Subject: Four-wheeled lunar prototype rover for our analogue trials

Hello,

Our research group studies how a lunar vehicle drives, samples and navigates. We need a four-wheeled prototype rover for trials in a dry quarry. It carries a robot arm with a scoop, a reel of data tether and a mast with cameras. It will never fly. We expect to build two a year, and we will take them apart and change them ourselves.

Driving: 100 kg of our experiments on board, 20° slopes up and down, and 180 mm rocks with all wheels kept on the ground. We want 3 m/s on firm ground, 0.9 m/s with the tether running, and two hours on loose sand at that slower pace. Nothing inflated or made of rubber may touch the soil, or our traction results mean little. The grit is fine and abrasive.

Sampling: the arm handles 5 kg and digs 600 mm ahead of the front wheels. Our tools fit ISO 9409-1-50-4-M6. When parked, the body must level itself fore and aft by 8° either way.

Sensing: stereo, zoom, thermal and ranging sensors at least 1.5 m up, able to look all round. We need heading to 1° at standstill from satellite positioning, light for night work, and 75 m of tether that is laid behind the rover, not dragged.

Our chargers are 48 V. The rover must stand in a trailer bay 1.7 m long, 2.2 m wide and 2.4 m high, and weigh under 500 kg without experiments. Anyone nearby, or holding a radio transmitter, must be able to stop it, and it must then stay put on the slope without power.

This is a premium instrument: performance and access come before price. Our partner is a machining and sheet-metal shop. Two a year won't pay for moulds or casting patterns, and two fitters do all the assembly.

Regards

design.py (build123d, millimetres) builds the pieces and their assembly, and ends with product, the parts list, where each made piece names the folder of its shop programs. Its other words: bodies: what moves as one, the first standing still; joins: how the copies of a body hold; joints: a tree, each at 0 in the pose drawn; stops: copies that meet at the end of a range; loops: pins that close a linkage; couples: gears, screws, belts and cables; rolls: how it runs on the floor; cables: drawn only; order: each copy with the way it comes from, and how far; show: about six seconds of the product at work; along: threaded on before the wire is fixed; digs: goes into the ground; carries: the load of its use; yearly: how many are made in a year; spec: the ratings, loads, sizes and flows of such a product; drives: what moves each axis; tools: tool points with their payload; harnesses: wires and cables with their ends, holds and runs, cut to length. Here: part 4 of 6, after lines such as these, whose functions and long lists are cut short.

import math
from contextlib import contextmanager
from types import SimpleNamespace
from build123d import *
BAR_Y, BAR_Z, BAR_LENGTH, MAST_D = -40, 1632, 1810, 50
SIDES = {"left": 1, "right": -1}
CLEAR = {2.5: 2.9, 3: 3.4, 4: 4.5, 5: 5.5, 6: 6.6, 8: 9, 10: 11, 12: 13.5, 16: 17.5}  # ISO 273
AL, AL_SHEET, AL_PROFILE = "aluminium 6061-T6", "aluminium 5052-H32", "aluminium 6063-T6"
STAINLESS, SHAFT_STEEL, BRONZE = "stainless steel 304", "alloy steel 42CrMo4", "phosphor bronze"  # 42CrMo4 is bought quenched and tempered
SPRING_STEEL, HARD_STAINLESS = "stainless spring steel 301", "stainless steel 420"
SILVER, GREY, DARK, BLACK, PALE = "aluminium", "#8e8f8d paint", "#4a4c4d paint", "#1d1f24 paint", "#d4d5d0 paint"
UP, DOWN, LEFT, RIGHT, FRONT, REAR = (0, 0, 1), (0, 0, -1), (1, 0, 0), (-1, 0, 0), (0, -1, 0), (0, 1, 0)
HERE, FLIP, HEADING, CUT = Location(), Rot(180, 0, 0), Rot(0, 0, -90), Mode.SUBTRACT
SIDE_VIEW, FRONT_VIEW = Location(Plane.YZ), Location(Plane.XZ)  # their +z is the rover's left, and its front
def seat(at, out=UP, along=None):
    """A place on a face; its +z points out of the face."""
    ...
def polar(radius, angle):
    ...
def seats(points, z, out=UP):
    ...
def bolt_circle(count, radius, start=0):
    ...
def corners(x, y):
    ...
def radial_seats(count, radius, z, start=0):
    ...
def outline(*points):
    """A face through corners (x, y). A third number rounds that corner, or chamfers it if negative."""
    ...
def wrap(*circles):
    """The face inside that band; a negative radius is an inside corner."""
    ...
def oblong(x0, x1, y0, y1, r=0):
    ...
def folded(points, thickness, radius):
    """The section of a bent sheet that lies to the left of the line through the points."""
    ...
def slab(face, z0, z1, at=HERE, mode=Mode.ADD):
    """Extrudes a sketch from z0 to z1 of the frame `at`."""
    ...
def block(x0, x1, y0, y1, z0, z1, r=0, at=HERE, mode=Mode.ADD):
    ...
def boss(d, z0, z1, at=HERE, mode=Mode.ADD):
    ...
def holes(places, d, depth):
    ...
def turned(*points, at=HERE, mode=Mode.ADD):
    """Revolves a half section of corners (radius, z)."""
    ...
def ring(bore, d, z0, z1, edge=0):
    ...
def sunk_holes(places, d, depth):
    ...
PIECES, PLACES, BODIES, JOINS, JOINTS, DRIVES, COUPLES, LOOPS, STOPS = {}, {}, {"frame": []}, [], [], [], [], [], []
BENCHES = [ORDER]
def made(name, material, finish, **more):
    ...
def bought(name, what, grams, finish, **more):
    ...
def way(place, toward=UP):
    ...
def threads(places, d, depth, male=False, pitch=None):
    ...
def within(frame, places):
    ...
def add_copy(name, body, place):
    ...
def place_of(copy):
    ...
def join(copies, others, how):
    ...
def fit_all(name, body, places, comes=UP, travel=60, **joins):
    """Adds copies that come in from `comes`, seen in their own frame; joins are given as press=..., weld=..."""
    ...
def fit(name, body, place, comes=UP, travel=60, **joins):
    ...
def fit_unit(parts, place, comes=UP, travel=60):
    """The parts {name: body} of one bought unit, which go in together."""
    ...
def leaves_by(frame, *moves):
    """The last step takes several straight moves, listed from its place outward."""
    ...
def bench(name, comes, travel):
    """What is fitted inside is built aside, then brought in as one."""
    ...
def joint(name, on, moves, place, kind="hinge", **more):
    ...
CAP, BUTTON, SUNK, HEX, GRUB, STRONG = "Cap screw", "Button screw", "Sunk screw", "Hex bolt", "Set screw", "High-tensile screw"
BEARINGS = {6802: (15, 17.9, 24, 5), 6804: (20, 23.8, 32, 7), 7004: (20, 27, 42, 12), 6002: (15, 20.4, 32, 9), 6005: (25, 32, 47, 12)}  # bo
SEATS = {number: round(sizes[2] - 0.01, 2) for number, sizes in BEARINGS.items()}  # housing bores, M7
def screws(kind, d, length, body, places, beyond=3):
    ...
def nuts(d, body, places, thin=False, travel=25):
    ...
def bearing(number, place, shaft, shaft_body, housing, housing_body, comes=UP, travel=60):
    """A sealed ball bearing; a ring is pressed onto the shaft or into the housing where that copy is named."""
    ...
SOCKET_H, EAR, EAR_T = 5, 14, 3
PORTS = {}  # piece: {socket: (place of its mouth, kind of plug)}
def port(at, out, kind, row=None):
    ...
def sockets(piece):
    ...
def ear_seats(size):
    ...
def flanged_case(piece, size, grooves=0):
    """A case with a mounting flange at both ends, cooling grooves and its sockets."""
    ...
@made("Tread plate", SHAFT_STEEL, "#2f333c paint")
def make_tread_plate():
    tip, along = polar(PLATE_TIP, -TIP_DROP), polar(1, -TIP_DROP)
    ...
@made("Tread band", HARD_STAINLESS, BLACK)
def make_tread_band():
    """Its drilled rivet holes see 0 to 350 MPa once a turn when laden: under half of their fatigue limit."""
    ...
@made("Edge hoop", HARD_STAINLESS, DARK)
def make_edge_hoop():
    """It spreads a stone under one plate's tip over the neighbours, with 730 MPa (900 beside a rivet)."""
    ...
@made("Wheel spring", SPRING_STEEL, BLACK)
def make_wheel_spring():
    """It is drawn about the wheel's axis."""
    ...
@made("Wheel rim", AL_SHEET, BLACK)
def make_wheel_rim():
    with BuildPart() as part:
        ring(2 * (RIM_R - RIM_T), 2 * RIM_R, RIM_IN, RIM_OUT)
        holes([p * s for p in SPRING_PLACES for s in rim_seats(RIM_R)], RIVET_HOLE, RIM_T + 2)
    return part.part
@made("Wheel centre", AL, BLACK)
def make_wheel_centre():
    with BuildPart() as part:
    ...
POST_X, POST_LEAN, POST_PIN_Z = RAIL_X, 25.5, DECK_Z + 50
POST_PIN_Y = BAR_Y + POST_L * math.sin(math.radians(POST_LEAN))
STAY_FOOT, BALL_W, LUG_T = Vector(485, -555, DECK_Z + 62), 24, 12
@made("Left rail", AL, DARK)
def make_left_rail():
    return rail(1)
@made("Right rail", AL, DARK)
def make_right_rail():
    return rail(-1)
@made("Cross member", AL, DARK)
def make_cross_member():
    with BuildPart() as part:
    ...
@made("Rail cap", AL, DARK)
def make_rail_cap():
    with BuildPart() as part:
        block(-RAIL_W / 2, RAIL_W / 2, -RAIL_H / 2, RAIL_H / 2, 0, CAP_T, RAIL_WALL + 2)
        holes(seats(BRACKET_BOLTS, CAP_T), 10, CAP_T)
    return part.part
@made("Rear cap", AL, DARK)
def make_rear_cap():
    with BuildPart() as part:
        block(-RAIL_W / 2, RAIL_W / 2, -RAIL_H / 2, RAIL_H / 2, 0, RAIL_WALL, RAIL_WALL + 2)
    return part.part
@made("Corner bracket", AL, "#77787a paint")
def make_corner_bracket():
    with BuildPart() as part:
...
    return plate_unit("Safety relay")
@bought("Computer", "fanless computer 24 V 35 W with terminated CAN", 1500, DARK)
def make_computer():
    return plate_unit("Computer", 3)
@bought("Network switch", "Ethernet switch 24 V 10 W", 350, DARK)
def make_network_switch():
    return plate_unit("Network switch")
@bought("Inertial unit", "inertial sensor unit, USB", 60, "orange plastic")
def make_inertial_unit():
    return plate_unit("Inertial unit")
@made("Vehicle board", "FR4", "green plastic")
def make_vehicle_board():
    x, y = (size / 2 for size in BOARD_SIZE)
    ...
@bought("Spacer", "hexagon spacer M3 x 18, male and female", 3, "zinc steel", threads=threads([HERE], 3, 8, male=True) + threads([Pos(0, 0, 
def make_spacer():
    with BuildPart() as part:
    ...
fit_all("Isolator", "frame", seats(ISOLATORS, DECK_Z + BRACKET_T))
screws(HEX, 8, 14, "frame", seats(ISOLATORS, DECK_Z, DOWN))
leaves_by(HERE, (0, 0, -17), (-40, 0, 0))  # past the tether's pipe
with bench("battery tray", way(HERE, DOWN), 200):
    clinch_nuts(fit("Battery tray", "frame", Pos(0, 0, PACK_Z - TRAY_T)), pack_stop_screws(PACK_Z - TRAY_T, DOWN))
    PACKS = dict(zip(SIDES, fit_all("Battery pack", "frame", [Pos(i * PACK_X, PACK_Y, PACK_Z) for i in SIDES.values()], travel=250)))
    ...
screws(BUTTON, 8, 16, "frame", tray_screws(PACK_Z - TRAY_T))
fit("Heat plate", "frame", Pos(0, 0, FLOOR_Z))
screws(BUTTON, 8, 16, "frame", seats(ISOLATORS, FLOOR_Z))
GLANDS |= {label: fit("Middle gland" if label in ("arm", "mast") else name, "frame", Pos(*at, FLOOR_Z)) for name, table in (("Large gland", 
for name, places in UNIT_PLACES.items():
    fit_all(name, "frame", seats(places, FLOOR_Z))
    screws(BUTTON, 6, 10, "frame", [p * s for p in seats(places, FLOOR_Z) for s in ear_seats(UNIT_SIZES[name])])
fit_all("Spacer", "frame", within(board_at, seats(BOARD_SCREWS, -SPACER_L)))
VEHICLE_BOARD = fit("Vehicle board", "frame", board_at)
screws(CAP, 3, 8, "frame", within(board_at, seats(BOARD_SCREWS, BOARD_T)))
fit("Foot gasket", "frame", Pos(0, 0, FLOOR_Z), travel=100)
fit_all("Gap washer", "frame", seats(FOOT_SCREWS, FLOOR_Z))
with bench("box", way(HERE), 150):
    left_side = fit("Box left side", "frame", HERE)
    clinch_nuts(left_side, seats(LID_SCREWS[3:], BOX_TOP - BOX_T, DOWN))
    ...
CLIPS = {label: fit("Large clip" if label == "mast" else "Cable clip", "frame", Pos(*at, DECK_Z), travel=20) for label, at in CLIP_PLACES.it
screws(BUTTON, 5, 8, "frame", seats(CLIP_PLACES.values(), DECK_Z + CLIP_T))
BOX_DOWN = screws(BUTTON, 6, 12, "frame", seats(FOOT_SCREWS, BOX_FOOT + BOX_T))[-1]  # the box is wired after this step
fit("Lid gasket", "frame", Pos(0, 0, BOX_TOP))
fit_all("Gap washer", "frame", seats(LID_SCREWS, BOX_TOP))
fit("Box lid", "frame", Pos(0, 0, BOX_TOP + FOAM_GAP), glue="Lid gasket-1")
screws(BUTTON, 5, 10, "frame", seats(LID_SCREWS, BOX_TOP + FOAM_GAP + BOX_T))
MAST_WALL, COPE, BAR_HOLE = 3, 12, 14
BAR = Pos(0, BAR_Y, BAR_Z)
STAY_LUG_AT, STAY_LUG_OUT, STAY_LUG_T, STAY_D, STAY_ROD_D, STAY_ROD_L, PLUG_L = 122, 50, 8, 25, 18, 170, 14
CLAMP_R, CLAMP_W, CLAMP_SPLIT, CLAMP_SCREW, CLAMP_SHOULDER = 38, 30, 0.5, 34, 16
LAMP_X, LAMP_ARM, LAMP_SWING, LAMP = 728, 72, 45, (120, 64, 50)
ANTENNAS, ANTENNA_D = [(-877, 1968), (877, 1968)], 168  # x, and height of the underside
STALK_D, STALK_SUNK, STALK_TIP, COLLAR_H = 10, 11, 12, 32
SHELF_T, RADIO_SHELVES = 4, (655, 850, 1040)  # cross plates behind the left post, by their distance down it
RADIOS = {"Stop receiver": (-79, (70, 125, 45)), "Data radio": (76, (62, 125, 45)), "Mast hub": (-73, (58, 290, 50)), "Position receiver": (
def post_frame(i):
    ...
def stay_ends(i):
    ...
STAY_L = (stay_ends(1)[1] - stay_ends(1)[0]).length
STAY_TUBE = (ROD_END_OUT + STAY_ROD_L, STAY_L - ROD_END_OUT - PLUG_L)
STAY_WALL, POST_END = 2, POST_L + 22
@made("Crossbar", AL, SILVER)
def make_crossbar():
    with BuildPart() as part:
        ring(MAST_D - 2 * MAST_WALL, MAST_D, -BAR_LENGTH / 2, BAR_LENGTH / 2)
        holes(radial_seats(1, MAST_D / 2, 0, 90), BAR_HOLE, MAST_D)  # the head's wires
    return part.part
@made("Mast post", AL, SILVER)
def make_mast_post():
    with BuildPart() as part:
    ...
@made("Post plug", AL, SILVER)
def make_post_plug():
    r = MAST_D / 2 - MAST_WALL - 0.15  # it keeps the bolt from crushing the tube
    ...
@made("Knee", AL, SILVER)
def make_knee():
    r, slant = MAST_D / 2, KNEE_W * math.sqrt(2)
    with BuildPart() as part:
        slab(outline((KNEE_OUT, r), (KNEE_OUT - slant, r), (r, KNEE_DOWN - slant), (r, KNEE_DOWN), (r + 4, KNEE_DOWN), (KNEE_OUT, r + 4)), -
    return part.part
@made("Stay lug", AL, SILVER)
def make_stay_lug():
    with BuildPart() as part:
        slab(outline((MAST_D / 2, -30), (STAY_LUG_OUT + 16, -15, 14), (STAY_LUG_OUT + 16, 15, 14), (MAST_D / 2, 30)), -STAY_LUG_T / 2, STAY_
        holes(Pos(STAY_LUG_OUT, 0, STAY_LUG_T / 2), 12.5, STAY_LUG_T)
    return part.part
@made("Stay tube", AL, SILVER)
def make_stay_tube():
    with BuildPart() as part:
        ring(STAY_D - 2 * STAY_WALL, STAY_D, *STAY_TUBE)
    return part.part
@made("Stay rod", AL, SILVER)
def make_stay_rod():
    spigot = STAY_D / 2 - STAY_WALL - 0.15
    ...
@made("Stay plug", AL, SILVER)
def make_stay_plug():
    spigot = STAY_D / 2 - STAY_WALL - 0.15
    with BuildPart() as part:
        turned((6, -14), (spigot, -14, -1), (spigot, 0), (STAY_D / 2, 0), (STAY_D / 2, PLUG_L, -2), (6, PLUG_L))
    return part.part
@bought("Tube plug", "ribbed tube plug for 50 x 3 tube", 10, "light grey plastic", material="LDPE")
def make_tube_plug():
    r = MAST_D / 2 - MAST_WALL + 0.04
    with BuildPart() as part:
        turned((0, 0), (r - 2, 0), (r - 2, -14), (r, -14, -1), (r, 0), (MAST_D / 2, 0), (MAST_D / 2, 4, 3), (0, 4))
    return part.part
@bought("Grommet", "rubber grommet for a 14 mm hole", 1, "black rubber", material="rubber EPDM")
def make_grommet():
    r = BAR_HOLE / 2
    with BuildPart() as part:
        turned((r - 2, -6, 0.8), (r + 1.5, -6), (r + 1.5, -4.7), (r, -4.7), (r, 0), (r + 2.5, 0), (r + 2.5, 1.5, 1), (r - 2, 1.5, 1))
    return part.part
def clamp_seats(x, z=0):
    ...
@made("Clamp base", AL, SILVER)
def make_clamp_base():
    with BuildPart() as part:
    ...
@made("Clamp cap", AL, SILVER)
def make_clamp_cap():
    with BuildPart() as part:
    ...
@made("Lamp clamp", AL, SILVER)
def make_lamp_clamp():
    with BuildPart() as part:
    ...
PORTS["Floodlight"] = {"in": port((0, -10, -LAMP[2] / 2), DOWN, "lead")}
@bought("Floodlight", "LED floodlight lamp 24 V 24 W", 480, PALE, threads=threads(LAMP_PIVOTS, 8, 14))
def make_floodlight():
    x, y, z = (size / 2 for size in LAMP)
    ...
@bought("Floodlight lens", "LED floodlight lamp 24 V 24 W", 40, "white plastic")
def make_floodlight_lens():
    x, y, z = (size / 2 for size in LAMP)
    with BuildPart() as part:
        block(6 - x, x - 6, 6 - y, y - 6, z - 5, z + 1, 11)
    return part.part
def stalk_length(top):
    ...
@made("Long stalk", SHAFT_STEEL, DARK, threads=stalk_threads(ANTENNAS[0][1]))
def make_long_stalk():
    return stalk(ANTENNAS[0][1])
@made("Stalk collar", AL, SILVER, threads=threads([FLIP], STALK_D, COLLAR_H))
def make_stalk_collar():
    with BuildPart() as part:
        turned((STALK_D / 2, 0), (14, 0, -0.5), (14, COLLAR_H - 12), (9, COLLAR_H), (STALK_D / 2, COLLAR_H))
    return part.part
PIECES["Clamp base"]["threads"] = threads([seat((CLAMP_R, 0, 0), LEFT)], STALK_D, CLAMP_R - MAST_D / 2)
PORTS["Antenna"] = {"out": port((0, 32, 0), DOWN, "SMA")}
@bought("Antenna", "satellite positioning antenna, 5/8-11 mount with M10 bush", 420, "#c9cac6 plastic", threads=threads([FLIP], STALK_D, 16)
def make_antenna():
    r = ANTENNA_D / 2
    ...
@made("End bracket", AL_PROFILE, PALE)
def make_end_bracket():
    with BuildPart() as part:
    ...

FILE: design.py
def shelf(names):
    xs = [RADIOS[name][0] for name in names]
    with BuildPart() as part:
        block(xs[0] - 26, xs[1] + 26, -18, 18, 0, SHELF_T, 4)
        holes(seats([(x + dx, 0) for x in xs for dx in (-15, 15)], SHELF_T), CLEAR[5], SHELF_T)
        Hole(CLEAR[10] / 2)
    return part.part


@made("Upper radio plate", AL, SILVER)
def make_upper_radio_plate():
    return shelf(list(RADIOS)[:2])


@made("Lower radio plate", AL, SILVER)
def make_lower_radio_plate():
    return shelf(list(RADIOS)[2:])


def radio_screws(name):
    span = (RADIO_SHELVES[2] - RADIO_SHELVES[1]) / 2
    return seats(corners(15, span) if RADIOS[name][1][1] > 2 * span else bolt_circle(2, 15), 0)


PORTS["Stop receiver"] = {"out": port((0, -30, 0), UP, "M12 8")}
PORTS["Data radio"] = {"net": port((0, 42, 0), UP, "M8 4")}
PORTS["Mast hub"] = {"head": port((0, -125, 0), UP, "M17 12"), "radio": port((0, -55, 0), UP, "M8 4"), "position": port((0, -20, 0), UP, "M8 4"), "lamp 1": port((-11, 15, 0), UP, "M8 3"),
                     "lamp 2": port((11, 15, 0), UP, "M8 3"), "net": port((0, 55, 0), UP, "M12 8"), "power": port((-13, 128, 0), UP, "M12 power 4"), "drives": port((13, 128, 0), UP, "M12 power 2")}
PORTS["Position receiver"] = {"net": port((0, -20, 0), UP, "M8 4"), **{f"antenna {k + 1}": port((25 * (k - 1), -128, 0), UP, "SMA") for k in range(2)}}


def radio(name):
    width, length, depth = RADIOS[name][1]
    with BuildPart() as part:
        slab(oblong(-width / 2, width / 2, -depth, 0, 6), -length / 2, length / 2, FRONT_VIEW)
        for y in (-length / 2, length / 2 - 8):  # end caps
            slab(oblong(-width / 2 - 2, width / 2 + 2, -depth - 3, 0, 6), y, y + 8, FRONT_VIEW)
        holes(radio_screws(name), 5, 10)
        sockets(name)
    return part.part


@bought("Stop receiver", "radio stop receiver 24 V with two safe contacts and a reset contact", 350, GREY, threads=threads(radio_screws("Stop receiver"), 5, 10))
def make_stop_receiver():
    return radio("Stop receiver")


@bought("Data radio", "data radio with built-in aerial, powered over Ethernet", 330, GREY, threads=threads(radio_screws("Data radio"), 5, 10))
def make_data_radio():
    return radio("Data radio")


@bought("Mast hub", "sealed Ethernet and power hub: 24 V 10 A in for its fused lamp outputs, power over Ethernet and terminated CAN gateway; a separate 48 V inlet, coded otherwise, passes on to the drives", 750, GREY, threads=threads(radio_screws("Mast hub"), 5, 10))
def make_mast_hub():
    return radio("Mast hub")


@bought("Position receiver", "two-antenna satellite receiver, powered over Ethernet", 1400, GREY, threads=threads(radio_screws("Position receiver"), 5, 10))
def make_position_receiver():
    return radio("Position receiver")


# ================================================================ pan-tilt unit and sensor head (origin where the pan axis meets the crossbar's)
SADDLE_TOP, SADDLE_CAPS, SPINDLE_SCREWS = 40, (-26, 26), bolt_circle(4, 24, 45)
SPINDLE_SEAT, GEAR_FOOT, GEAR_TOP, SPINDLE_FLAT, SPINDLE_BORE, WORM_SCREWS = 14, 42, 86, 8.5, 8, [(14, -24), (14, 24)]  # along either spindle
TILT_Y, TILT_Z, TURRET_X, TURRET_TOP, TURRET_REAR, TURRET_WALL = -85, 80, (-45, 55), 215, 110, 8
TURRET_SCREWS = [(TILT_Y - 34, TILT_Z), (-100, 150), (-80, TURRET_TOP - 4), (25, TURRET_TOP - 4), (TURRET_REAR - 4, 130), (TURRET_REAR - 10, 68), (-28, 68), (TILT_Y, TILT_Z - 34)]
PAN_SPINDLE, TILT_SPINDLE = Pos(0, 0, SADDLE_TOP), Pos(TURRET_X[0] - SPINDLE_SEAT, TILT_Y, TILT_Z) * SIDE_VIEW
SLIP_Z, SLIP_SCREW = GEAR_TOP + 13, (22, 160)
YOKE_X, YOKE_Y, YOKE_T, YOKE_SCREWS, THERMAL, THERMAL_Z = 28, -38, 3, [(-10, -55), (40, -55)], (110, 70, 88), 330
HEAD_X, HEAD_BACK, HEAD_T, HEAD_SHELF = -140, -135, 5, 296
STEREO, STEREO_Z, ZOOM_Z, ZOOM_BALL, RANGER, RANGER_FRONT = (430, 75, 70), 66, 171, 134, (206, 165, 225), -266
STEREO_SCREWS = [seat((HEAD_X + x, HEAD_BACK, STEREO_Z + z), REAR) for x, z in corners(50, 22)]
ZOOM_SCREWS = [seat((HEAD_X + x, HEAD_BACK, 256), REAR) for x in (-45, 45)]
RANGER_SCREWS = [seat((HEAD_X + x, HEAD_BACK - 32, HEAD_SHELF), DOWN) for x in (-50, 0, 50)]
HEAD_SWITCH, HEAD_SWITCH_AT = (70, 60, 30), seat((HEAD_X - 15, HEAD_BACK + HEAD_T, 190), REAR, LEFT)
TURRET_GLAND, SEAM = seat((-16, TURRET_REAR, 118), REAR), 1.5


@made("Saddle", AL, SILVER)
def make_saddle():
    with BuildPart() as part:
        block(CLAMP_SPLIT, SADDLE_TOP, -40, 40, -41, 41)
        Hole(MAST_D / 2)
        holes([s for z in SADDLE_CAPS for s in clamp_seats(CLAMP_SPLIT, z)], 6, 17.5)
        holes(within(SIDE_VIEW, seats(SPINDLE_SCREWS, SADDLE_TOP)), 5, 12)
        holes(SIDE_VIEW * Pos(0, 0, SADDLE_TOP), BAR_HOLE, SADDLE_TOP)
    return part.part


@made("Head spindle", "stainless steel 303", "stainless steel")
def make_head_spindle():
    r, end = SPINDLE_BORE / 2, GEAR_TOP  # M16 at the end
    with BuildPart() as part:
        turned((r, 0), (31, 0, -0.5), (31, 6, -0.5), (13, 6), (13, SPINDLE_SEAT), (9.99, SPINDLE_SEAT), (9.99, end - 3, -0.5), (6.6, end - 3), (6.6, end), (8, end), (8, end + 11, -1), (r, end + 11))
        block(SPINDLE_FLAT, 12, -10, 10, GEAR_FOOT - 4, end - 3, mode=CUT)  # driving flat
        holes(seats(SPINDLE_SCREWS, 6), CLEAR[5], 6)
    return part.part


def turret_outline():
    low = SADDLE_TOP + SPINDLE_SEAT
    return outline((-134.5, TILT_Z - 38, 38), (-33, TILT_Z - 38), (-33, low, 10.5), (TURRET_REAR, low, 6), (TURRET_REAR, 140, 20), (38, TURRET_TOP, 20), (-88, TURRET_TOP, 12))


@made("Turret", AL, "#5d5f5e paint")
def make_turret():
    (x0, x1), w, r = TURRET_X, TURRET_WALL, SEATS[7004] / 2
    floor, top, rear = SADDLE_TOP + GEAR_FOOT, TURRET_TOP, TURRET_REAR
    with BuildPart() as part:
        slab(turret_outline(), x0, x1, SIDE_VIEW)
        slab(outline((-124.5, TILT_Z - 31, 31), (-37, TILT_Z - 31, 11), (-37, floor), (rear - w, floor, 11), (rear - w, 137, 12), (34, top - w, 12), (-82, top - w, 11)), x0 + GEAR_FOOT - SPINDLE_SEAT, x1, SIDE_VIEW, CUT)
        slab(outline((-104, 125, 11), (-37, 125), (-37, floor, 11), (rear - w, floor, 11), (rear - w, 137, 12), (34, top - w, 12), (-82, top - w, 11)), x0 + w, x1, SIDE_VIEW, CUT)
        for axis in (PAN_SPINDLE, TILT_SPINDLE):
            turned((0, SPINDLE_SEAT), (r + 0.5, SPINDLE_SEAT), (r, SPINDLE_SEAT + 0.5), (r, SPINDLE_SEAT + 24), (18, SPINDLE_SEAT + 24), (18, GEAR_FOOT), (0, GEAR_FOOT), at=axis, mode=CUT)
            holes(within(axis, seats(WORM_SCREWS, GEAR_FOOT)), 4, GEAR_FOOT - SPINDLE_SEAT)
        holes(seats(WORM_SCREWS, top), 9, w + 3)  # for the driver
        holes(within(SIDE_VIEW, seats(TURRET_SCREWS, x1)), 3, 10)
        holes(seats(YOKE_SCREWS, top), 5, w)
        holes(SIDE_VIEW * Pos(*SLIP_SCREW, x0 + w), 4, w)
        holes(TURRET_GLAND, 16, w)
    return part.part


@made("Turret cover", AL_SHEET, "#5d5f5e paint")
def make_turret_cover():
    with BuildPart() as part:
        slab(turret_outline(), 0, BOX_T)
        holes(seats(TURRET_SCREWS, BOX_T), CLEAR[3], BOX_T)
    return part.part


HEAD_DRIVE = "brushless servo motor 42 mm, 48 V 1.3 A, 0.12 Nm at 4000 rpm, CAN, with switchable terminator and home switch, on a 9:1 stage and a self-locking worm gear 50:1"
PORTS["Head drive"] = {"in": port((25, 70, GEAR_TOP - 0.5), UP, "JST XH 4")}


@bought("Head drive", HEAD_DRIVE, 820, BLACK)
def make_head_drive():
    with BuildPart() as part:
        slab(wrap((0, 0, 25), (*WORM_SCREWS[0], 5), (37, -20, 8), (37, 20, 8), (*WORM_SCREWS[1], 5)), GEAR_FOOT, GEAR_TOP)
        slab(oblong(4, 46, GEAR_FOOT + 1.5, GEAR_TOP - 0.5, 5), -92, -27, FRONT_VIEW)
        boss(26.1, GEAR_FOOT, GEAR_TOP, mode=CUT)
        boss(42, GEAR_FOOT + 15.9, GEAR_FOOT + 28.1, mode=CUT)
        holes(seats(WORM_SCREWS, GEAR_TOP), CLEAR[4], GEAR_TOP)
        sockets("Head drive")
    return part.part


@bought("Head drive output", HEAD_DRIVE, 150, "bronze")
def make_head_drive_output():
    with BuildPart() as part:
        boss(26, SPINDLE_SEAT + 24, GEAR_TOP + 1)
        boss(41, GEAR_FOOT + 16, GEAR_FOOT + 28)
        with BuildSketch():
            Circle(10)
            add(oblong(SPINDLE_FLAT + 0.02, 12, -10, 10), mode=CUT)
        extrude(amount=2 * GEAR_TOP, mode=CUT)
    return part.part


PAN_RING = "capsule slip ring 22 mm, 12 ways: two Ethernet links, CAN and 48 V 5 A"
PORTS["Pan slip ring"] = {"head": port((0, 0, SLIP_Z + 32), UP, "lead"), "tilt": port((0, -11, SLIP_Z + 12), FRONT, "lead"), "pan": port((11, 0, SLIP_Z + 10), LEFT, "lead"),
                          "thermal": port((0, 11, SLIP_Z + 8), REAR, "lead")}
PORTS["Pan slip stub"] = {"in": (Pos(0, 0, SLIP_Z - 10) * FLIP, "lead")}


@bought("Pan slip ring", PAN_RING, 45, "black plastic")
def make_pan_slip_ring():
    wall, z = TURRET_X[0] + TURRET_WALL, SLIP_SCREW[1] - SADDLE_TOP
    with BuildPart() as part:
        boss(22, SLIP_Z, SLIP_Z + 32)
        slab(outline((0, -3), (0, 3), (wall + 3, 3), (wall + 3, SLIP_SCREW[0] + 6), (wall, SLIP_SCREW[0] + 6), (wall, -3)), z - 6, z + 6)  # torque arm
        holes(SIDE_VIEW * Pos(SLIP_SCREW[0], z, wall + 3), CLEAR[4], 3)
        boss(SPINDLE_BORE + 0.1, SLIP_Z, SLIP_Z + 20.1, mode=CUT)
        sockets("Pan slip ring")
    return part.part


@bought("Pan slip stub", PAN_RING, 10, "black plastic")
def make_pan_slip_stub():
    with BuildPart() as part:
        boss(SPINDLE_BORE - 0.05, SLIP_Z - 10, SLIP_Z + 20)
    return part.part


@made("Head bracket", AL_SHEET, "#5d5f5e paint")
def make_head_bracket():
    cheek, edge = TILT_SPINDLE.position.X, HEAD_X - 72
    with BuildPart() as part:
        slab(folded([(HEAD_BACK + HEAD_T, STEREO_Z - 33), (HEAD_BACK + HEAD_T, HEAD_SHELF), (HEAD_BACK - 50, HEAD_SHELF)], HEAD_T, 7), edge, cheek - 18, SIDE_VIEW)
        slab(folded([(edge, HEAD_BACK), (cheek, HEAD_BACK), (cheek, TILT_Y)], HEAD_T, 7), TILT_Z - 32, TILT_Z + 32)
        boss(64, -HEAD_T, 0, TILT_SPINDLE)
        holes(TILT_SPINDLE, BAR_HOLE, HEAD_T)
        holes(within(TILT_SPINDLE, seats(SPINDLE_SCREWS, 0)), 5, HEAD_T)
        holes(raised(STEREO_SCREWS + ZOOM_SCREWS + RANGER_SCREWS, HEAD_T), CLEAR[6], HEAD_T)
        holes(raised(within(HEAD_SWITCH_AT, ear_seats(HEAD_SWITCH)), -EAR_T), 5, HEAD_T)
    return part.part


PORTS["Stereo camera"] = {"net": port((HEAD_X - 140, HEAD_BACK, STEREO_Z + 14), REAR, "M8 4")}
PORTS["Zoom camera"] = {"net": port((HEAD_X - 68, HEAD_BACK - 22, 256), RIGHT, "M8 4")}
PORTS["Ranging sensor"] = {"net": port((HEAD_X - 40, RANGER_FRONT + RANGER[1], HEAD_SHELF + 40), REAR, "M8 4")}
PORTS["Thermal camera"] = {"net": port((-15, THERMAL[1] / 2, -15), REAR, "M12 8")}
PORTS["Head switch"] = {"in": port((0, 30, 18), REAR, "M8 4"), "stereo": port((-20, 14, 30), UP, "M8 4"), "zoom": port((-20, -14, 30), UP, "M8 4"), "ranging": port((15, -14, 30), UP, "M8 4")}


@bought("Stereo camera", "stereo camera, 340 mm base, powered over Ethernet", 1600, "#3f9fc4 paint", threads=threads(STEREO_SCREWS, 6, 10))
def make_stereo_camera():
    x, depth, z = STEREO[0] / 2, STEREO[1], STEREO[2] / 2
    face = Pos(HEAD_X, HEAD_BACK, STEREO_Z) * FRONT_VIEW
    front = outline((-x, -z, 24), (x, -z, 24), (x, z + 8, 26), (75, z + 8, 30), (35, z - 10, 40), (-35, z - 10, 40), (-75, z + 8, 30), (-x, z + 8, 26))
    with BuildPart() as part:
        slab(front, 0, depth, face)
        chamfer(part.faces().sort_by(Axis.Y)[0].edges(), 9)
        slab(oblong(-x - 1, x + 1, -x, x) - Face(front.outer_wire().offset_2d(-SEAM)), depth - 16, depth - 16 + SEAM, face, CUT)  # seam of the front cover
        for i in (-1, 1):
            turned((0, depth - 3), (11, depth - 4), (17, depth), (0, depth), at=face * Pos(i * 170, 4), mode=CUT)
            for rib in range(8, 52, 11):  # cooling ribs at each end
                block(i * x - 6, i * x + 6, -x, x, rib, rib + 6, at=face, mode=CUT)
        holes(STEREO_SCREWS, 6, 10)
        sockets("Stereo camera")
    return part.part


ZOOM_AT = Pos(HEAD_X, HEAD_BACK - ZOOM_BALL / 2 - 2, ZOOM_Z) * FRONT_VIEW


@bought("Zoom camera", "ball zoom camera, powered over Ethernet", 1350, PALE, threads=threads(ZOOM_SCREWS, 6, 10))
def make_zoom_camera():
    with BuildPart() as part:
        with Locations(ZOOM_AT):
            Sphere(ZOOM_BALL / 2)
        turned((0, 0), (56, 0), (51, 66, 3), (0, 66), at=ZOOM_AT)
        boss(86, 60, 70, ZOOM_AT, CUT)
        block(HEAD_X - 68, HEAD_X + 68, HEAD_BACK - 52, HEAD_BACK, ZOOM_Z + 38, HEAD_SHELF - 13, 6)
        block(-52, 52, 72, 98, -17 - 5, -17, 5, ZOOM_AT, CUT)  # recess in the bracket's face
        slab(oblong(-70, 70, -70, 70) - Face(Wire.make_circle(ZOOM_BALL / 2 - 3)), 14, 14 + SEAM, ZOOM_AT, CUT)  # seam of the ball's halves
        holes(ZOOM_SCREWS, 6, 10)
        sockets("Zoom camera")
    return part.part


@bought("Zoom window", "ball zoom camera, powered over Ethernet", 50, "#17181b plastic")
def make_zoom_window():
    with BuildPart() as part:
        boss(86, 60, 63, ZOOM_AT)
    return part.part


@bought("Ranging sensor", "flat-faced ranging sensor, powered over Ethernet", 2300, "#b9bab4 paint", threads=threads(RANGER_SCREWS, 6, 10))
def make_ranging_sensor():
    x, depth, high = RANGER[0] / 2, RANGER[1], RANGER[2]
    face = Pos(HEAD_X, RANGER_FRONT, HEAD_SHELF) * FRONT_VIEW
    with BuildPart() as part:
        slab(outline((0, 0), (depth, 0, 8), (depth, high, 30), (0, high)), -x + 2, x - 2, Pos(HEAD_X, RANGER_FRONT, HEAD_SHELF) * SIDE_VIEW)
        block(-x, x, -2, high + 2, -10, 0, 4, face)
        block(10 - x, x - 10, 8, high - 8, -1, 0, 4, face, CUT)  # window in its bezel
        holes(RANGER_SCREWS, 6, 10)
        sockets("Ranging sensor")
    return part.part


@bought("Head switch", "sealed four-port Ethernet switch, powered over Ethernet, passing power on", 180, DARK)
def make_head_switch():
    with BuildPart() as part:
        flanged_case("Head switch", HEAD_SWITCH)
    return part.part


@made("Thermal yoke", AL_SHEET, PALE)
def make_thermal_yoke():
    x, high = THERMAL[0] / 2 + YOKE_T, THERMAL_Z - TURRET_TOP
    with BuildPart() as part:
        slab(folded([(-x, high - 5), (-x, 0), (x, 0), (x, high - 5)], YOKE_T, 4), -35, 35, FRONT_VIEW)
        block(-32, 8, 30, 70, 0, YOKE_T, 4)  # closes the rear driver hole
        holes(seats([(u - YOKE_X, v - YOKE_Y) for u, v in YOKE_SCREWS], YOKE_T), CLEAR[5], YOKE_T)
        holes([seat((i * x, 0, high - 20), (i, 0, 0)) for i in (-1, 1)], CLEAR[6], YOKE_T)
    return part.part


THERMAL_PIVOTS = [seat((i * THERMAL[0] / 2, 0, -20), (i, 0, 0)) for i in (-1, 1)]


@bought("Thermal camera", "thermal camera, powered over Ethernet", 650, "#7f80a6 paint", threads=threads(THERMAL_PIVOTS, 6, 10))
def make_thermal_camera():
    x, y, z = (size / 2 for size in THERMAL)
    with BuildPart() as part:
        block(-x, x, -y, y, -z, z, 6)
        for low in (-24, 10):  # windows
            block(12 - x, x - 12, low, low + 20, y - 3, y, 4, FRONT_VIEW, CUT)
        turned((0, z), (7, z), (7, z + 10), (13, z + 10), (13, z + 26, 6), (0, z + 26), at=Pos(x - 18, -18))
        holes(THERMAL_PIVOTS, 6, 10)
        sockets("Thermal camera")
    return part.part


# ---------------------------------------------------------------- assembly of mast and head
def clamp(name, place, tube, caps=(0,)):
    base = fit(name, "frame", place, LEFT, 40, clamp=tube)
    for z in caps:
        fit("Clamp cap", "frame", place * Pos(0, 0, z) * Rot(0, 0, 180), LEFT, 30, clamp=tube)
        screws(CAP, 6, 30, "frame", within(place, clamp_seats(-CLAMP_SHOULDER, z)), 26)
    return base


POSTS = {}
with bench("mast", way(HERE), 80):
    CROSSBAR = fit("Crossbar", "frame", BAR * SIDE_VIEW)
    for side, i in SIDES.items():
        POSTS[side] = post = fit("Mast post", "frame", post_frame(i), weld=CROSSBAR)
        fit("Post plug", "frame", post_frame(i) * Pos(0, 0, POST_END), weld=post)
        fit("Knee", "frame", post_frame(i) * seat((0, 0, 0), (0, i, 0), (-i, 0, 0)), weld=[CROSSBAR, post])
        fit("Stay lug", "frame", post_frame(i) * Pos(0, 0, STAY_LUG_AT) * SIDE_VIEW, LEFT, weld=post)
    fit_all("Tube plug", "frame", [BAR * seat((i * BAR_LENGTH / 2, 0, 0), (i, 0, 0)) for i in (-1, 1)], press=CROSSBAR)
    fit("Grommet", "frame", BAR * FLIP * Pos(0, 0, MAST_D / 2))
for side, i in SIDES.items():
    across = lambda at, out: seat(at + (i * out, 0, 0), (i * out, 0, 0))
    pin = Vector(i * POST_X, POST_PIN_Y, POST_PIN_Z)
    screws(HEX, 12, 85, "frame", [across(pin, -MAST_D / 2 - 8)], 140)
    nuts(12, "frame", [across(pin, MAST_D / 2 + 8)])
    foot, top = stay_ends(i)
    along = (top - foot).normalized()
    stay = seat(foot, along, Vector(LEFT) - along * along.X)
    with bench(f"{side} stay", way(HERE, (i, 0, 0)), 40):
        tube = fit("Stay tube", "frame", stay)
        fit("Stay rod", "frame", stay * Pos(0, 0, ROD_END_OUT), DOWN, weld=tube)
        fit("Stay plug", "frame", stay * Pos(0, 0, STAY_TUBE[1]), weld=tube)
        for end in (stay * seat((0, 0, 0), LEFT, UP), stay * seat((0, 0, STAY_L), LEFT, DOWN)):
            nuts(12, "frame", [end * seat((ROD_END_OUT, 0, 0), RIGHT)], thin=True)
            BENCHES[-1].append({"put": [add_copy("Rod end", "frame", end), add_copy("Rod end ball", "frame", seat(end.position, LEFT))], "from": way(end, RIGHT), "travel": 40})
    screws(CAP, 12, 55, "frame", [across(foot, -BALL_W / 2 - LUG_T)])
    screws(CAP, 12, 50, "frame", [across(top, BALL_W / 2)])
    nuts(12, "frame", [across(foot, BALL_W / 2), across(top, -BALL_W / 2 - STAY_LUG_T)])
    hang = polar(1, LAMP_SWING)
    lamp_clamp = BAR * seat((i * (LAMP_X - (LAMP[0] + CLAMP_W) / 2), 0, 0), (-i, 0, 0), (0, -hang[1], -hang[0]))
    clamp("Lamp clamp", lamp_clamp, CROSSBAR)
    fit_unit({"Floodlight": "frame", "Floodlight lens": "frame"}, BAR * Pos(i * LAMP_X, -LAMP_ARM * hang[1], -LAMP_ARM * hang[0]) * FRONT_VIEW)
    screws(CAP, 8, 40, "frame", [lamp_clamp * Pos(LAMP_ARM, 0, CLAMP_W / 2)])
for x, top in ANTENNAS:
    clamp("Clamp base", BAR * seat((x, 0, 0), LEFT, UP), CROSSBAR)
    fit("Long stalk", "frame", BAR * Pos(x, 0, CLAMP_R - STALK_SUNK))
    fit("Stalk collar", "frame", BAR * Pos(x, 0, CLAMP_R), travel=stalk_length(top))
    fit_all("Thin nut M10", "frame", [Pos(x, BAR_Y, top - STALK_D / 2)])
    fit("Antenna", "frame", Pos(x, BAR_Y, top))
    fit("End bracket", "frame", BAR * seat((x, 0, -CLAMP_R), UP, (x, 0, 0)), DOWN)
    screws(BUTTON, 10, 14, "frame", [BAR * Pos(x, 0, -CLAMP_R - 3) * FLIP])
PIECES["Thin nut M10"] = {"bought": "ISO4035 M10", "finish": "stainless steel"}
behind_post = lambda x, down: post_frame(1) * seat((x, -CLAMP_R, down), FRONT, LEFT)
for down in RADIO_SHELVES:
    clamp("Clamp base", post_frame(1) * seat((0, 0, down), UP, FRONT), POSTS["left"])
    fit("Upper radio plate" if down == RADIO_SHELVES[0] else "Lower radio plate", "frame", behind_post(0, down))
    screws(BUTTON, 10, 16, "frame", raised([behind_post(0, down)], SHELF_T))
for k, (name, (x, _)) in enumerate(RADIOS.items()):
    place = behind_post(x, RADIO_SHELVES[0] if k < 2 else sum(RADIO_SHELVES[1:]) / 2)
    fit(name, "frame", place, (math.copysign(1, x), 0, 0), 120)
    screws(BUTTON, 5, 12, "frame", raised(within(place, radio_screws(name)), SHELF_T))

clamp("Saddle", BAR * seat((0, 0, 0), LEFT, UP), CROSSBAR, SADDLE_CAPS)
pan_spindle = fit("Head spindle", "frame", BAR * PAN_SPINDLE)
screws(BUTTON, 5, 14, "frame", within(BAR * PAN_SPINDLE, seats(SPINDLE_SCREWS, 6)))
HEAD_MOTORS = {}
with bench("turret", way(HERE), 110):
    turret = fit("Turret", "turret", BAR)
    for name, axis, other in (("tilt", BAR * TILT_SPINDLE, "head"), ("pan", BAR * PAN_SPINDLE, "frame")):
        for z in (SPINDLE_SEAT + 12, SPINDLE_SEAT):  # back to back, to carry the overhung head
            bearing(7004, axis * Pos(0, 0, z), None, other, turret, "turret", DOWN)
        HEAD_MOTORS[name] = fit_unit({"Head drive": "turret", "Head drive output": other}, axis, travel=100)
        if name == "pan":
            leaves_by(HERE, (0, 0, 6), (100, 0, 0))
        screws(CAP, 4, 55, "turret", within(axis, seats(WORM_SCREWS, GEAR_TOP)))
nuts(16, "frame", [BAR * PAN_SPINDLE * Pos(0, 0, GEAR_TOP + 1)], thin=True)
leaves_by(HERE, (0, 0, 14), (90, 0, 0))
PAN_RINGS = fit_unit({"Pan slip ring": "turret", "Pan slip stub": "frame"}, BAR * PAN_SPINDLE)
leaves_by(HERE, (0, 0, 10), (110, 0, 0))
join(PAN_RINGS[1], pan_spindle, "glue")
screws(CAP, 4, 10, "turret", [BAR * SIDE_VIEW * Pos(*SLIP_SCREW, TURRET_X[0] + TURRET_WALL + 3)], 90)
with bench("head", way(HERE, RIGHT), 105):
    fit("Head bracket", "head", BAR)
    fit("Head spindle", "head", BAR * TILT_SPINDLE)
    screws(BUTTON, 5, 12, "head", within(BAR * TILT_SPINDLE, seats(SPINDLE_SCREWS, 6)))
    fit("Ranging sensor", "head", BAR)
    screws(BUTTON, 6, 14, "head", raised(within(BAR, RANGER_SCREWS), HEAD_T))
    fit_unit({"Zoom camera": "head", "Zoom window": "head"}, BAR, FRONT)
    fit("Stereo camera", "head", BAR, FRONT, 160)
    screws(BUTTON, 6, 14, "head", raised(within(BAR, ZOOM_SCREWS + STEREO_SCREWS), HEAD_T))
    fit("Head switch", "head", BAR * HEAD_SWITCH_AT)
    screws(BUTTON, 5, 8, "head", within(BAR * HEAD_SWITCH_AT, ear_seats(HEAD_SWITCH)))
nuts(16, "head", [BAR * TILT_SPINDLE * Pos(0, 0, GEAR_TOP + 1)], thin=True)
GLANDS["turret"] = fit("Small gland", "turret", BAR * TURRET_GLAND)
fit("Thermal yoke", "turret", BAR * Pos(YOKE_X, YOKE_Y, TURRET_TOP))
screws(BUTTON, 5, 12, "turret", within(BAR, seats(YOKE_SCREWS, TURRET_TOP + YOKE_T)))
thermal = fit("Thermal camera", "turret", BAR * Pos(YOKE_X, YOKE_Y, THERMAL_Z))
screws(BUTTON, 6, 10, "turret", raised(within(place_of(thermal), THERMAL_PIVOTS), YOKE_T))
fit("Turret cover", "turret", BAR * SIDE_VIEW * Pos(0, 0, TURRET_X[1]))
screws(BUTTON, 3, 8, "turret", within(BAR * SIDE_VIEW, seats(TURRET_SCREWS, TURRET_X[1] + BOX_T)))
# The head turns right round. Where the stereo camera lies over the crossbar, the controller limits the downward tilt:
#   pan        -180 to -155  -140  -130  -120  -115 to -25  -20  -15  -10  -5  0 to 5  15 to 25  30  40  50  60  65 to 175
#   most tilt            70    45    25    10            0    5   20   45  70      80        70  65  45  25  10          0
joint("pan", "frame", "turret", BAR * PAN_SPINDLE * Pos(0, 0, 26), range=[-180, 180])
joint("tilt", "turret", "head", BAR * TILT_SPINDLE * Pos(0, 0, 26), range=[-30, 80])
DRIVES += [{"joint": name, "by": pair, "rated": 20, "peak": 20, "speed": 50, "brake": True} for name, pair in HEAD_MOTORS.items()]  # 0.12 Nm x 450 x 0.4 at 3750 rpm; the head's weight takes 11 Nm


# ================================================================ arm (a joint's z runs from its output face to its cap, its x through the side port)
FOOT_D, FOOT_H, UPPER_ARM, FOREARM, ELBOW_OFFSET = 149, 24, 425, 392, 57
SHOULDER_LEAN, ELBOW_FOLD, TOOL_DROP = 10, 160, 60  # stowed pose
JOINT_GAP, CAP_SLANT, CAP_WALL, BLEND, PORT_SCREWS = 0.5, 17, 2.5, 6, 6
CAP_GASKET, CAP_GAP = 1.5, 1  # closed-cell foam, squeezed by a third when the cap stands on its spacers
# What lies inside a joint is laid out from these sizes
LARGE = SimpleNamespace(name="Large", d=118, port_z=65, rim=106, top=142, bore=108, seal=112, flange=106, spigot=102, spigot_l=11, screw=4, gear_top=40, gear_pcd=96, gear_screw=40,
                        output=80, output_pcd=62, output_screw=5, bearing=6804, stator=76, rotor=40, floor=80, shield=94, spacer_pcd=85, shaft_bore=17, tube=16, star=24, board=96,
                        window=24, gear_screws=12, collar=27, groove=19, clip=1.2, wave=0.35, turns=4, encoder=34, track=13.5, torque=87, peak=150)
SMALL = SimpleNamespace(name="Small", d=78, port_z=47, rim=78, top=110, bore=70, seal=74, flange=68, spigot=64, spigot_l=9, screw=3, gear_top=28, gear_pcd=61, gear_screw=25,
                        output=48, output_pcd=36, output_screw=4, bearing=6802, stator=48, rotor=27, floor=57, shield=64, spacer_pcd=56, shaft_bore=12, tube=11, star=16, board=66,
                        window=18, gear_screws=6, collar=19, groove=14.3, clip=1, wave=0.2, turns=3, encoder=29, track=11.25, torque=10, peak=28)
BASE_PORT, LIMB_PORT, WRIST_PORT, ELBOW_PORT = (112, 71, LARGE.spigot, LARGE.spigot_l), (88, 80, 78, 18), (72, 48, SMALL.spigot, SMALL.spigot_l), (76, 72, 66, 20)  # outside, reach, bore, depth
UPPER_TUBE, FOREARM_TUBE = (80, 70, UPPER_ARM - 2 * LIMB_PORT[1]), (70, 58, FOREARM - ELBOW_PORT[1] - WRIST_PORT[1])  # outside, bore, length between ports
SEAM_RING_T = 4
FLANGE_TOP, SHIELD_T, WIRE_TUBE_WALL, TUBE_FOOT, TOOL_L = 9, 4, 1, 1.5, 35
# The brake star is free on its shaft, pinched between bronze faces by a nested wave spring. Caught by the pin it slips at 1.7 Nm (wrists 0.25),
# which holds 170 Nm (25) at the joint and puts 80 N on the pin. The spring is squeezed by 1.5, so the stack's tolerances, -0.3 to +0.15, leave
# 135 to 187 Nm: over the 113 of the laden arm, and under the reducer's peak.
STAR_UP, STAR_T, BRAKE_WASHER_T, BRAKE_SPRING_H = 9.5, 1.5, 1, 2
CLIP_UP = STAR_UP + STAR_T + BRAKE_WASHER_T + BRAKE_SPRING_H
# Each encoder ring has two tracks of 32 and 31 pole pairs, read 0.4 mm over its chip. With poles of 1.5 mm at most, the field falls to
# an eighth in each millimetre: under 0.1 % of it reaches the other chip, beyond the board.
CHIP_H, ENCODER_GAP, ENCODER_H, ENCODER_LIP, ENCODER_GRUB = 0.9, 0.4, 5, 0.8, 155
RING_OFF = CHIP_H + ENCODER_GAP
SPACER_START, BRAKE_ANGLE, LEAD_ANGLE, LEAD_HOLE = 60, 120, 240, 7


def spacer_points(s):
    return bolt_circle(3, s.spacer_pcd / 2, SPACER_START)


def gear_points(s):
    """On a large joint, twelve screws of class 12.9 a face hold 390 Nm and more by friction."""
    return bolt_circle(s.gear_screws, s.gear_pcd / 2, 180 / s.gear_screws)


def board_z(s):
    return s.floor + SHIELD_T + SPACER_L


def rim_plane(s):
    return Pos(0, 0, s.rim) * Rot(0, -CAP_SLANT, 0)


def port_face(height, side_port):
    return seat((side_port[1], 0, height), LEFT, UP)


def port_screws(face, d, depth):
    """Radial screws round a socket whose mouth is `face`."""
    return within(face, radial_seats(PORT_SCREWS, d / 2, -depth / 2, 30))


def socket_bore(face, side_port, screw):
    d, _, bore, depth = side_port
    turned((0, 0), (bore / 2 + 0.5, 0), (bore / 2, -0.5), (bore / 2, -depth - 0.5), (0, -depth - 0.5), at=face, mode=CUT)
    sunk_holes(port_screws(face, d, depth), screw, (d - bore) / 2 + 0.5)


def barrel_with_port(part, section, height, side_port):
    """The outer shape of a housing: a turned barrel and a side port, blended."""
    turned(*section, at=Rot(0, 0, 180))
    boss(side_port[0], -side_port[1], 0, port_face(height, side_port) * Rot(0, 0, 90))
    fillet(part.edges().filter_by(GeomType.BSPLINE), BLEND)


def barrel_section(s):
    return [(0, -10), (s.d / 2, -10), (s.d / 2, s.top), (0, s.top)]


def joint_housing(s, side_port):
    outside, width = SEATS[s.bearing], BEARINGS[s.bearing][3]
    web = s.gear_top + 3
    with BuildPart() as part:
        barrel_with_port(part, barrel_section(s), s.port_z, side_port)
        boss(2 * s.d, -20, JOINT_GAP, mode=CUT)
        boss(2 * s.d, 0, s.d, rim_plane(s), CUT)
        turned((0, 0), (s.seal / 2, 0), (s.seal / 2, 4.5), (s.bore / 2, 4.5), (s.bore / 2, s.gear_top), (outside / 2 - 2, s.gear_top), (outside / 2 - 2, web), (outside / 2, web), (outside / 2, web + width),
               (s.stator / 2, web + width), (s.stator / 2, s.floor - 0.5), (s.stator / 2 + 0.5, s.floor), (s.bore / 2, s.floor), (s.bore / 2, s.top), (0, s.top), mode=CUT)
        face = port_face(s.port_z, side_port)
        socket_bore(face, side_port, s.screw)
        slab(wrap((0, 0, s.window / 2), ((side_port[2] - s.window) / 2 - 1, 0, s.window / 2)), s.stator / 2 + 4 - side_port[1], 0, face, CUT)  # way for the wires
        holes(seats(gear_points(s), s.gear_top, DOWN), s.screw, 3.5 * s.screw)
        holes(seats(spacer_points(s), s.floor), 3, 9)
    return part.part


@made("Base housing", AL, GREY)
def make_base_housing():
    return joint_housing(LARGE, BASE_PORT)


@made("Limb housing", AL, GREY)
def make_limb_housing():
    return joint_housing(LARGE, LIMB_PORT)


@made("Wrist housing", AL, GREY)
def make_wrist_housing():
    return joint_housing(SMALL, WRIST_PORT)


ELBOW_SECTION = [(0, 0), (56, 0), (56, ELBOW_OFFSET + 52, 50), (0, ELBOW_OFFSET + 52)]


@made("Elbow", AL, GREY)
def make_elbow():
    face = port_face(ELBOW_OFFSET, ELBOW_PORT)
    with BuildPart() as part:
        barrel_with_port(part, ELBOW_SECTION, ELBOW_OFFSET, ELBOW_PORT)
        socket_bore(FLIP, BASE_PORT, LARGE.screw)
        socket_bore(face, ELBOW_PORT, LARGE.screw)
        holes(FLIP, 90, 76)
        holes(face, 36, 40)
    return part.part


@made("Arm foot", AL, GREY)
def make_arm_foot():
    with BuildPart() as part:
        turned((40, 0), (FOOT_D / 2, 0, -0.5), (FOOT_D / 2, 10, -1), (56, 10, 2), (56, FOOT_H), (40, FOOT_H))
        socket_bore(Pos(0, 0, FOOT_H), BASE_PORT, LARGE.screw)
        holes(seats(ARM_BOLTS, 10), 8.5, 10)
        holes(seats(ARM_DOWELS, 10), 8.1, 10)
    return part.part


@bought("Dowel", "ISO2338 8x20", 8, "steel")
def make_dowel():
    with BuildPart() as part:
        turned((0, 0), (4, 0, -0.6), (4, 20, -0.6), (0, 20))
    return part.part


def arm_tube(sizes, *ends):
    """Each end is the port that it goes into, and its screws' size."""
    d, bore, length = sizes
    with BuildPart() as part:
        ring(bore, d, 0, length)
        for face, ((_, _, socket, depth), screw) in zip((HERE, Pos(0, 0, length) * FLIP), ends):
            turned((bore / 2, -depth), (socket / 2 - 0.02, -depth, -0.5), (socket / 2 - 0.02, 0), (bore / 2, 0), at=face)
            holes(port_screws(face, socket, depth), screw, (socket - bore) / 2 + 0.5)
    return part.part


@made("Upper arm tube", AL, SILVER)
def make_upper_arm_tube():
    return arm_tube(UPPER_TUBE, (LIMB_PORT, LARGE.screw), (LIMB_PORT, LARGE.screw))


@made("Seam ring", "rubber NBR", "black rubber")
def make_seam_ring():
    """It keeps dust out of the seam between upper arm and elbow."""
    with BuildPart() as part:
        ring(UPPER_TUBE[0], LIMB_PORT[0], 0, SEAM_RING_T)
    return part.part


@made("Forearm tube", AL, SILVER)
def make_forearm_tube():
    return arm_tube(FOREARM_TUBE, (ELBOW_PORT, LARGE.screw), (WRIST_PORT, SMALL.screw))


def output_screws(s, z):
    return seats(bolt_circle(s.gear_screws, s.output_pcd / 2), z, DOWN)


def output_flange(s):
    r, hollow = s.spigot / 2 - 0.045, s.spigot / 2 - 2 * s.screw
    with BuildPart() as part:
        turned((s.tube / 2 - WIRE_TUBE_WALL, 0, -0.5), (hollow, 0), (hollow, -s.spigot_l, -0.5), (r, -s.spigot_l, -0.5), (r, 0), (s.flange / 2, 0), (s.flange / 2, 4.8, -0.3), (s.output / 2, 4.8), (s.output / 2, FLANGE_TOP),
               (s.tube - 0.02, FLANGE_TOP), (s.tube - 0.02, FLANGE_TOP + 3, -0.5), (s.tube / 2 + 0.04, FLANGE_TOP + 3), (s.tube / 2 + 0.04, TUBE_FOOT), (s.tube / 2 - WIRE_TUBE_WALL, TUBE_FOOT))
        holes(output_screws(s, 0), CLEAR[s.output_screw], FLANGE_TOP)
        holes(port_screws(HERE, s.spigot, s.spigot_l), s.screw, 2 * s.screw + 0.5)
    return part.part


def wire_tube(s):
    with BuildPart() as part:
        ring(s.tube - 2 * WIRE_TUBE_WALL, s.tube, TUBE_FOOT, board_z(s) + BOARD_T + RING_OFF + ENCODER_H - ENCODER_LIP)
    return part.part


def rotor_shaft(s):
    bore, race, _, width = BEARINGS[s.bearing]
    r, top, groove = bore / 2 + 0.005, board_z(s) - RING_OFF - ENCODER_LIP, s.floor + CLIP_UP + s.clip
    with BuildPart() as part:
        turned((s.shaft_bore / 2, s.gear_top - 12), (r, s.gear_top - 12, -0.4), (r, s.gear_top + 3 + width), (race / 2 - 0.2, s.gear_top + 3 + width), (race / 2 - 0.2, s.floor), (r, s.floor),
               (r, groove - s.clip - 0.1), (s.groove / 2, groove - s.clip - 0.1), (s.groove / 2, groove), (r, groove), (r, top, -0.4), (s.shaft_bore / 2, top))
    return part.part


def brake_place(s):
    return Rot(0, 0, BRAKE_ANGLE) * Pos(s.star + 9, 0, s.floor + SHIELD_T)


BRAKE_SCREWS, BRAKE_FOOT, BRAKE_H = seats([(-1, -11), (-1, 11)], 0), 2.5, 11.5


def lead_point(s):
    return polar(s.stator / 2 - 4.5, LEAD_ANGLE)

def end_shield(s):
    r, z, width = SEATS[s.bearing] / 2, s.floor, BEARINGS[s.bearing][3]
    with BuildPart() as part:
        turned((r, z - 2, -0.5), (s.stator / 2 - 0.02, z - 2, -0.5), (s.stator / 2 - 0.02, z), (s.shield / 2, z), (s.shield / 2, z + SHIELD_T), (r + 3, z + SHIELD_T), (r + 3, z + width + 2, -0.5),
               (r - 2, z + width + 2), (r - 2, z + width + 0.1), (r, z + width + 0.1))
        holes(seats(spacer_points(s), z + SHIELD_T), CLEAR[3], SHIELD_T)
        holes(within(brake_place(s), BRAKE_SCREWS), 2.5, SHIELD_T + 2)
        holes(seats([lead_point(s)], z + SHIELD_T), LEAD_HOLE, SHIELD_T + 2)
    return part.part


def star_bore(s):
    return BEARINGS[s.bearing][0] + 0.1


def brake_collar(s):
    """Pressed on against the bearing while the shaft stands on the press; the end shield goes on and off over it."""
    bore, race, _, width = BEARINGS[s.bearing]
    r = bore / 2 - 0.015
    with BuildPart() as part:
        turned((r, width, -0.3), (race / 2, width), (race / 2, width + 0.5), (s.collar / 2, width + 0.5), (s.collar / 2, STAR_UP), (r, STAR_UP))
    return part.part


def brake_washer(s):
    with BuildPart() as part:
        ring(star_bore(s) + 0.2, s.collar + 2, 0, BRAKE_WASHER_T)
    return part.part


def brake_spring(s):
    """One strip, coiled on edge with three waves a turn and a step up to the next; drawn as fitted, and a tenth into the washer."""
    lead, step_start, step_end = s.wave + 0.02, 15, 45

    def section(angle, turn):
        z = (BRAKE_SPRING_H - (s.turns - 1) * lead - s.wave + 0.1) * math.sin(math.radians(1.5 * angle)) ** 2 - 0.1 + turn * lead
        return Rot(0, 0, angle) * FRONT_VIEW * oblong(star_bore(s) / 2 + 0.2, (s.collar + 1) / 2, z, z + s.wave)
    with BuildPart() as part:
        for turn in range(s.turns):
            if turn:
                loft([section(step_start + (step_end - step_start) * k / 3, turn - 1 + k / 3) for k in range(4)])
            for start in range(step_end, 360, 110):
                loft([section(start + 10 * k, turn) for k in range(12)])
    return part.part


def circlip(s):
    r = s.groove / 2
    with BuildPart() as part:
        boss(s.groove + 4.4, 0, s.clip, Pos(-0.4, 0))
        block(r - 2, r + 3.8, -4.5, 4.5, 0, s.clip, 1.5)
        block(0, 2 * r, -0.6, 0.6, 0, s.clip, mode=CUT)
        Hole(r)
        holes(seats([(r + 1.8, -2.5), (r + 1.8, 2.5)], s.clip), 1.7, s.clip)
    return part.part


def brake_star(s, grinding_stock=0):
    with BuildPart() as part:
        with BuildSketch(Plane.XY.offset(-grinding_stock)):
            Circle(s.star - 4.5)
            with PolarLocations(s.star - 4, 6, 30):
                RectangleRounded(8, 4, 1)
            Circle(star_bore(s) / 2, mode=CUT)
        extrude(amount=STAR_T + 2 * grinding_stock)
    return part.part


def joint_board(s):
    with BuildPart() as part:
        with BuildSketch():
            Circle(s.board / 2)
            Circle(s.tube / 2 + 1.5, mode=CUT)
            for angle in (0, BRAKE_ANGLE, LEAD_ANGLE):  # notches for the bus, brake and motor wires
                with Locations(polar(s.board / 2, angle)):
                    Circle(6, mode=CUT)
        extrude(amount=BOARD_T)
        holes(seats(spacer_points(s), BOARD_T), 3.2, BOARD_T)
    return part.part


def cap_seat_z(s):
    return board_z(s) + BOARD_T + SPACER_L


def joint_cap(s):
    r, low = s.d / 2, s.rim - s.d / 4
    with BuildPart() as part:
        turned((r - CAP_WALL, low), (r, low), (r, s.top, 10), (0, s.top), (0, s.top - CAP_WALL), (r - CAP_WALL, s.top - CAP_WALL, 10 - CAP_WALL))
        boss(2 * s.d, -s.d, CAP_GAP, rim_plane(s), CUT)
        boss(10, cap_seat_z(s), s.top - 2, seats(spacer_points(s), 0))
        holes(seats(spacer_points(s), s.top), CLEAR[3], s.top - cap_seat_z(s))
        holes(seats(spacer_points(s), s.top), 6.5, s.top - cap_seat_z(s) - 3)
    return part.part


def cap_gasket(s):
    stretch = 1 / math.cos(math.radians(CAP_SLANT))
    with BuildPart() as part:
        with BuildSketch():
            Ellipse(stretch * s.d / 2, s.d / 2)
            Ellipse(stretch * (s.bore / 2 + 0.5), s.bore / 2 + 0.5, mode=CUT)
        extrude(amount=CAP_GASKET)
    return part.part


def reducer(s):
    with BuildPart() as part:
        ring(s.output + 0.1, s.bore - 0.04, FLANGE_TOP + 1, s.gear_top, 0.5)
        boss(s.output + 4.1, FLANGE_TOP + 3.9, FLANGE_TOP + 8.1, mode=CUT)
        holes(seats(gear_points(s), s.gear_top), CLEAR[s.screw], s.gear_top)
    return part.part


def flexspline(s):
    r, z, cup = s.output / 2, FLANGE_TOP, s.gear_top - 12.5
    with BuildPart() as part:
        turned((s.tube, z), (r, z), (r, z + 4), (r + 2, z + 4), (r + 2, z + 8), (r, z + 8), (r, s.gear_top - 1), (r - 3, s.gear_top - 1), (r - 3, cup), (s.tube, cup))
        holes(output_screws(s, z), s.output_screw, cup - z)
    return part.part


def wave_generator(s):
    with BuildPart() as part:
        ring(BEARINGS[s.bearing][0] + 0.05, s.output - 6.2, s.gear_top - 11, s.gear_top - 1, 0.5)
    return part.part


def motor_span(s):
    return s.gear_top + 3 + BEARINGS[s.bearing][3], s.floor - 6


def stator(s):
    with BuildPart() as part:
        ring(s.rotor + 1, s.stator - 0.05, *motor_span(s), 1)
    return part.part


def rotor_ring(s):
    low, high = motor_span(s)
    with BuildPart() as part:
        ring(BEARINGS[s.bearing][1] - 0.35, s.rotor, low + 2, high - 1, 0.5)
    return part.part


def joint_seal(s):
    with BuildPart() as part:
        ring(s.flange, s.seal, 1, 4.5, 0.5)
    return part.part


def encoder_grub(d):
    return radial_seats(1, d / 2, (ENCODER_H - ENCODER_LIP) / 2, ENCODER_GRUB)[0]


def encoder_ring(bore, s):
    """Its lip stands on the shaft's end, which sets the gap; a set screw holds it."""
    r = bore / 2 + 0.02
    with BuildPart() as part:
        turned((r, 0, -0.3), (s.encoder / 2, 0), (s.encoder / 2, ENCODER_H), (r - 1, ENCODER_H, 0.5), (r - 1, ENCODER_H - ENCODER_LIP), (r, ENCODER_H - ENCODER_LIP))
        holes(encoder_grub(s.encoder), 3, s.encoder / 2)
    return part.part


def bought_encoder(name, bore, s, grams):
    what = f"nonius magnetic encoder ring, 32 and 31 pole pairs, on a hub {bore} x {s.encoder}"
    return bought(name, what, grams, "blackened steel", threads=threads([encoder_grub(s.encoder)], 3, (s.encoder - bore) / 2))


LARGE_GEAR = "strain wave reducer size 25, 100:1, high-torque type, 87 Nm rated, 204 Nm peak, with crossed-roller output bearing"
LARGE_MOTOR = "frameless brushless motor 76 mm, 48 V, 3000 rpm, 1.9 Nm at 11 A"
SMALL_GEAR = "strain wave reducer size 14, 100:1, high-torque type, 10 Nm rated, 36 Nm peak, with crossed-roller output bearing"
SMALL_MOTOR = "frameless brushless motor 48 mm, 48 V, 3000 rpm, 0.36 Nm at 2.1 A"


@made("Large flange", AL, SILVER)
def make_large_flange():
    return output_flange(LARGE)


@made("Large wire tube", AL, SILVER)
def make_large_wire_tube():
    return wire_tube(LARGE)


@made("Large rotor shaft", "stainless steel 303", "stainless steel")
def make_large_rotor_shaft():
    return rotor_shaft(LARGE)


@made("Large shield", AL, SILVER)
def make_large_shield():
    return end_shield(LARGE)


@made("Large brake star", STAINLESS, "stainless steel")
def make_large_brake_star():
    return brake_star(LARGE)


@made("Large brake collar", BRONZE, "bronze")
def make_large_brake_collar():
    return brake_collar(LARGE)


@made("Large brake washer", BRONZE, "bronze")
def make_large_brake_washer():
    return brake_washer(LARGE)


@bought("Large brake spring", "nested wave spring 20.5 x 28, four turns of 0.35, 3.5 free, 360 N at 2", 3.2, "stainless steel", material=SPRING_STEEL, flexible=True)
def make_large_brake_spring():
    return brake_spring(LARGE)


@bought("Large circlip", "circlip DIN 471 for a 20 mm shaft", 1.3, "blackened steel", material="spring steel", flexible=True)
def make_large_circlip():
    return circlip(LARGE)


@made("Large cap gasket", "foam", "black rubber")
def make_large_cap_gasket():
    return cap_gasket(LARGE)


@made("Large board", "FR4", "green plastic")
def make_large_board():
    return joint_board(LARGE)


@made("Large cap", "PA12", "#c3dde6 plastic")
def make_large_cap():
    return joint_cap(LARGE)


@bought("Large reducer", LARGE_GEAR, 750, "steel")
def make_large_reducer():
    return reducer(LARGE)


@bought("Large flexspline", LARGE_GEAR, 400, "steel", threads=threads(output_screws(LARGE, FLANGE_TOP), LARGE.output_screw, 10))
def make_large_flexspline():
    return flexspline(LARGE)


@bought("Large wave generator", LARGE_GEAR, 160, "steel")
def make_large_wave_generator():
    return wave_generator(LARGE)


@bought("Large stator", LARGE_MOTOR, 460, "copper")
def make_large_stator():
    return stator(LARGE)


@bought("Large rotor", LARGE_MOTOR, 125, "blackened steel")
def make_large_rotor():
    return rotor_ring(LARGE)


@bought_encoder("Large motor ring", BEARINGS[LARGE.bearing][0], LARGE, 9)
def make_large_motor_ring():
    return encoder_ring(BEARINGS[LARGE.bearing][0], LARGE)


@bought_encoder("Large output ring", LARGE.tube, LARGE, 11)
def make_large_output_ring():
    return encoder_ring(LARGE.tube, LARGE)


@made("Small flange", AL, SILVER)
def make_small_flange():
    return output_flange(SMALL)


@made("Small wire tube", AL, SILVER)
def make_small_wire_tube():
    return wire_tube(SMALL)


@made("Small rotor shaft", "stainless steel 303", "stainless steel")
def make_small_rotor_shaft():
    return rotor_shaft(SMALL)


@made("Small shield", AL, SILVER)
def make_small_shield():
    return end_shield(SMALL)


@made("Small brake star", STAINLESS, "stainless steel")
def make_small_brake_star():
    return brake_star(SMALL)


@made("Small brake collar", BRONZE, "bronze")
def make_small_brake_collar():
    return brake_collar(SMALL)


@made("Small brake washer", BRONZE, "bronze")
def make_small_brake_washer():
    return brake_washer(SMALL)
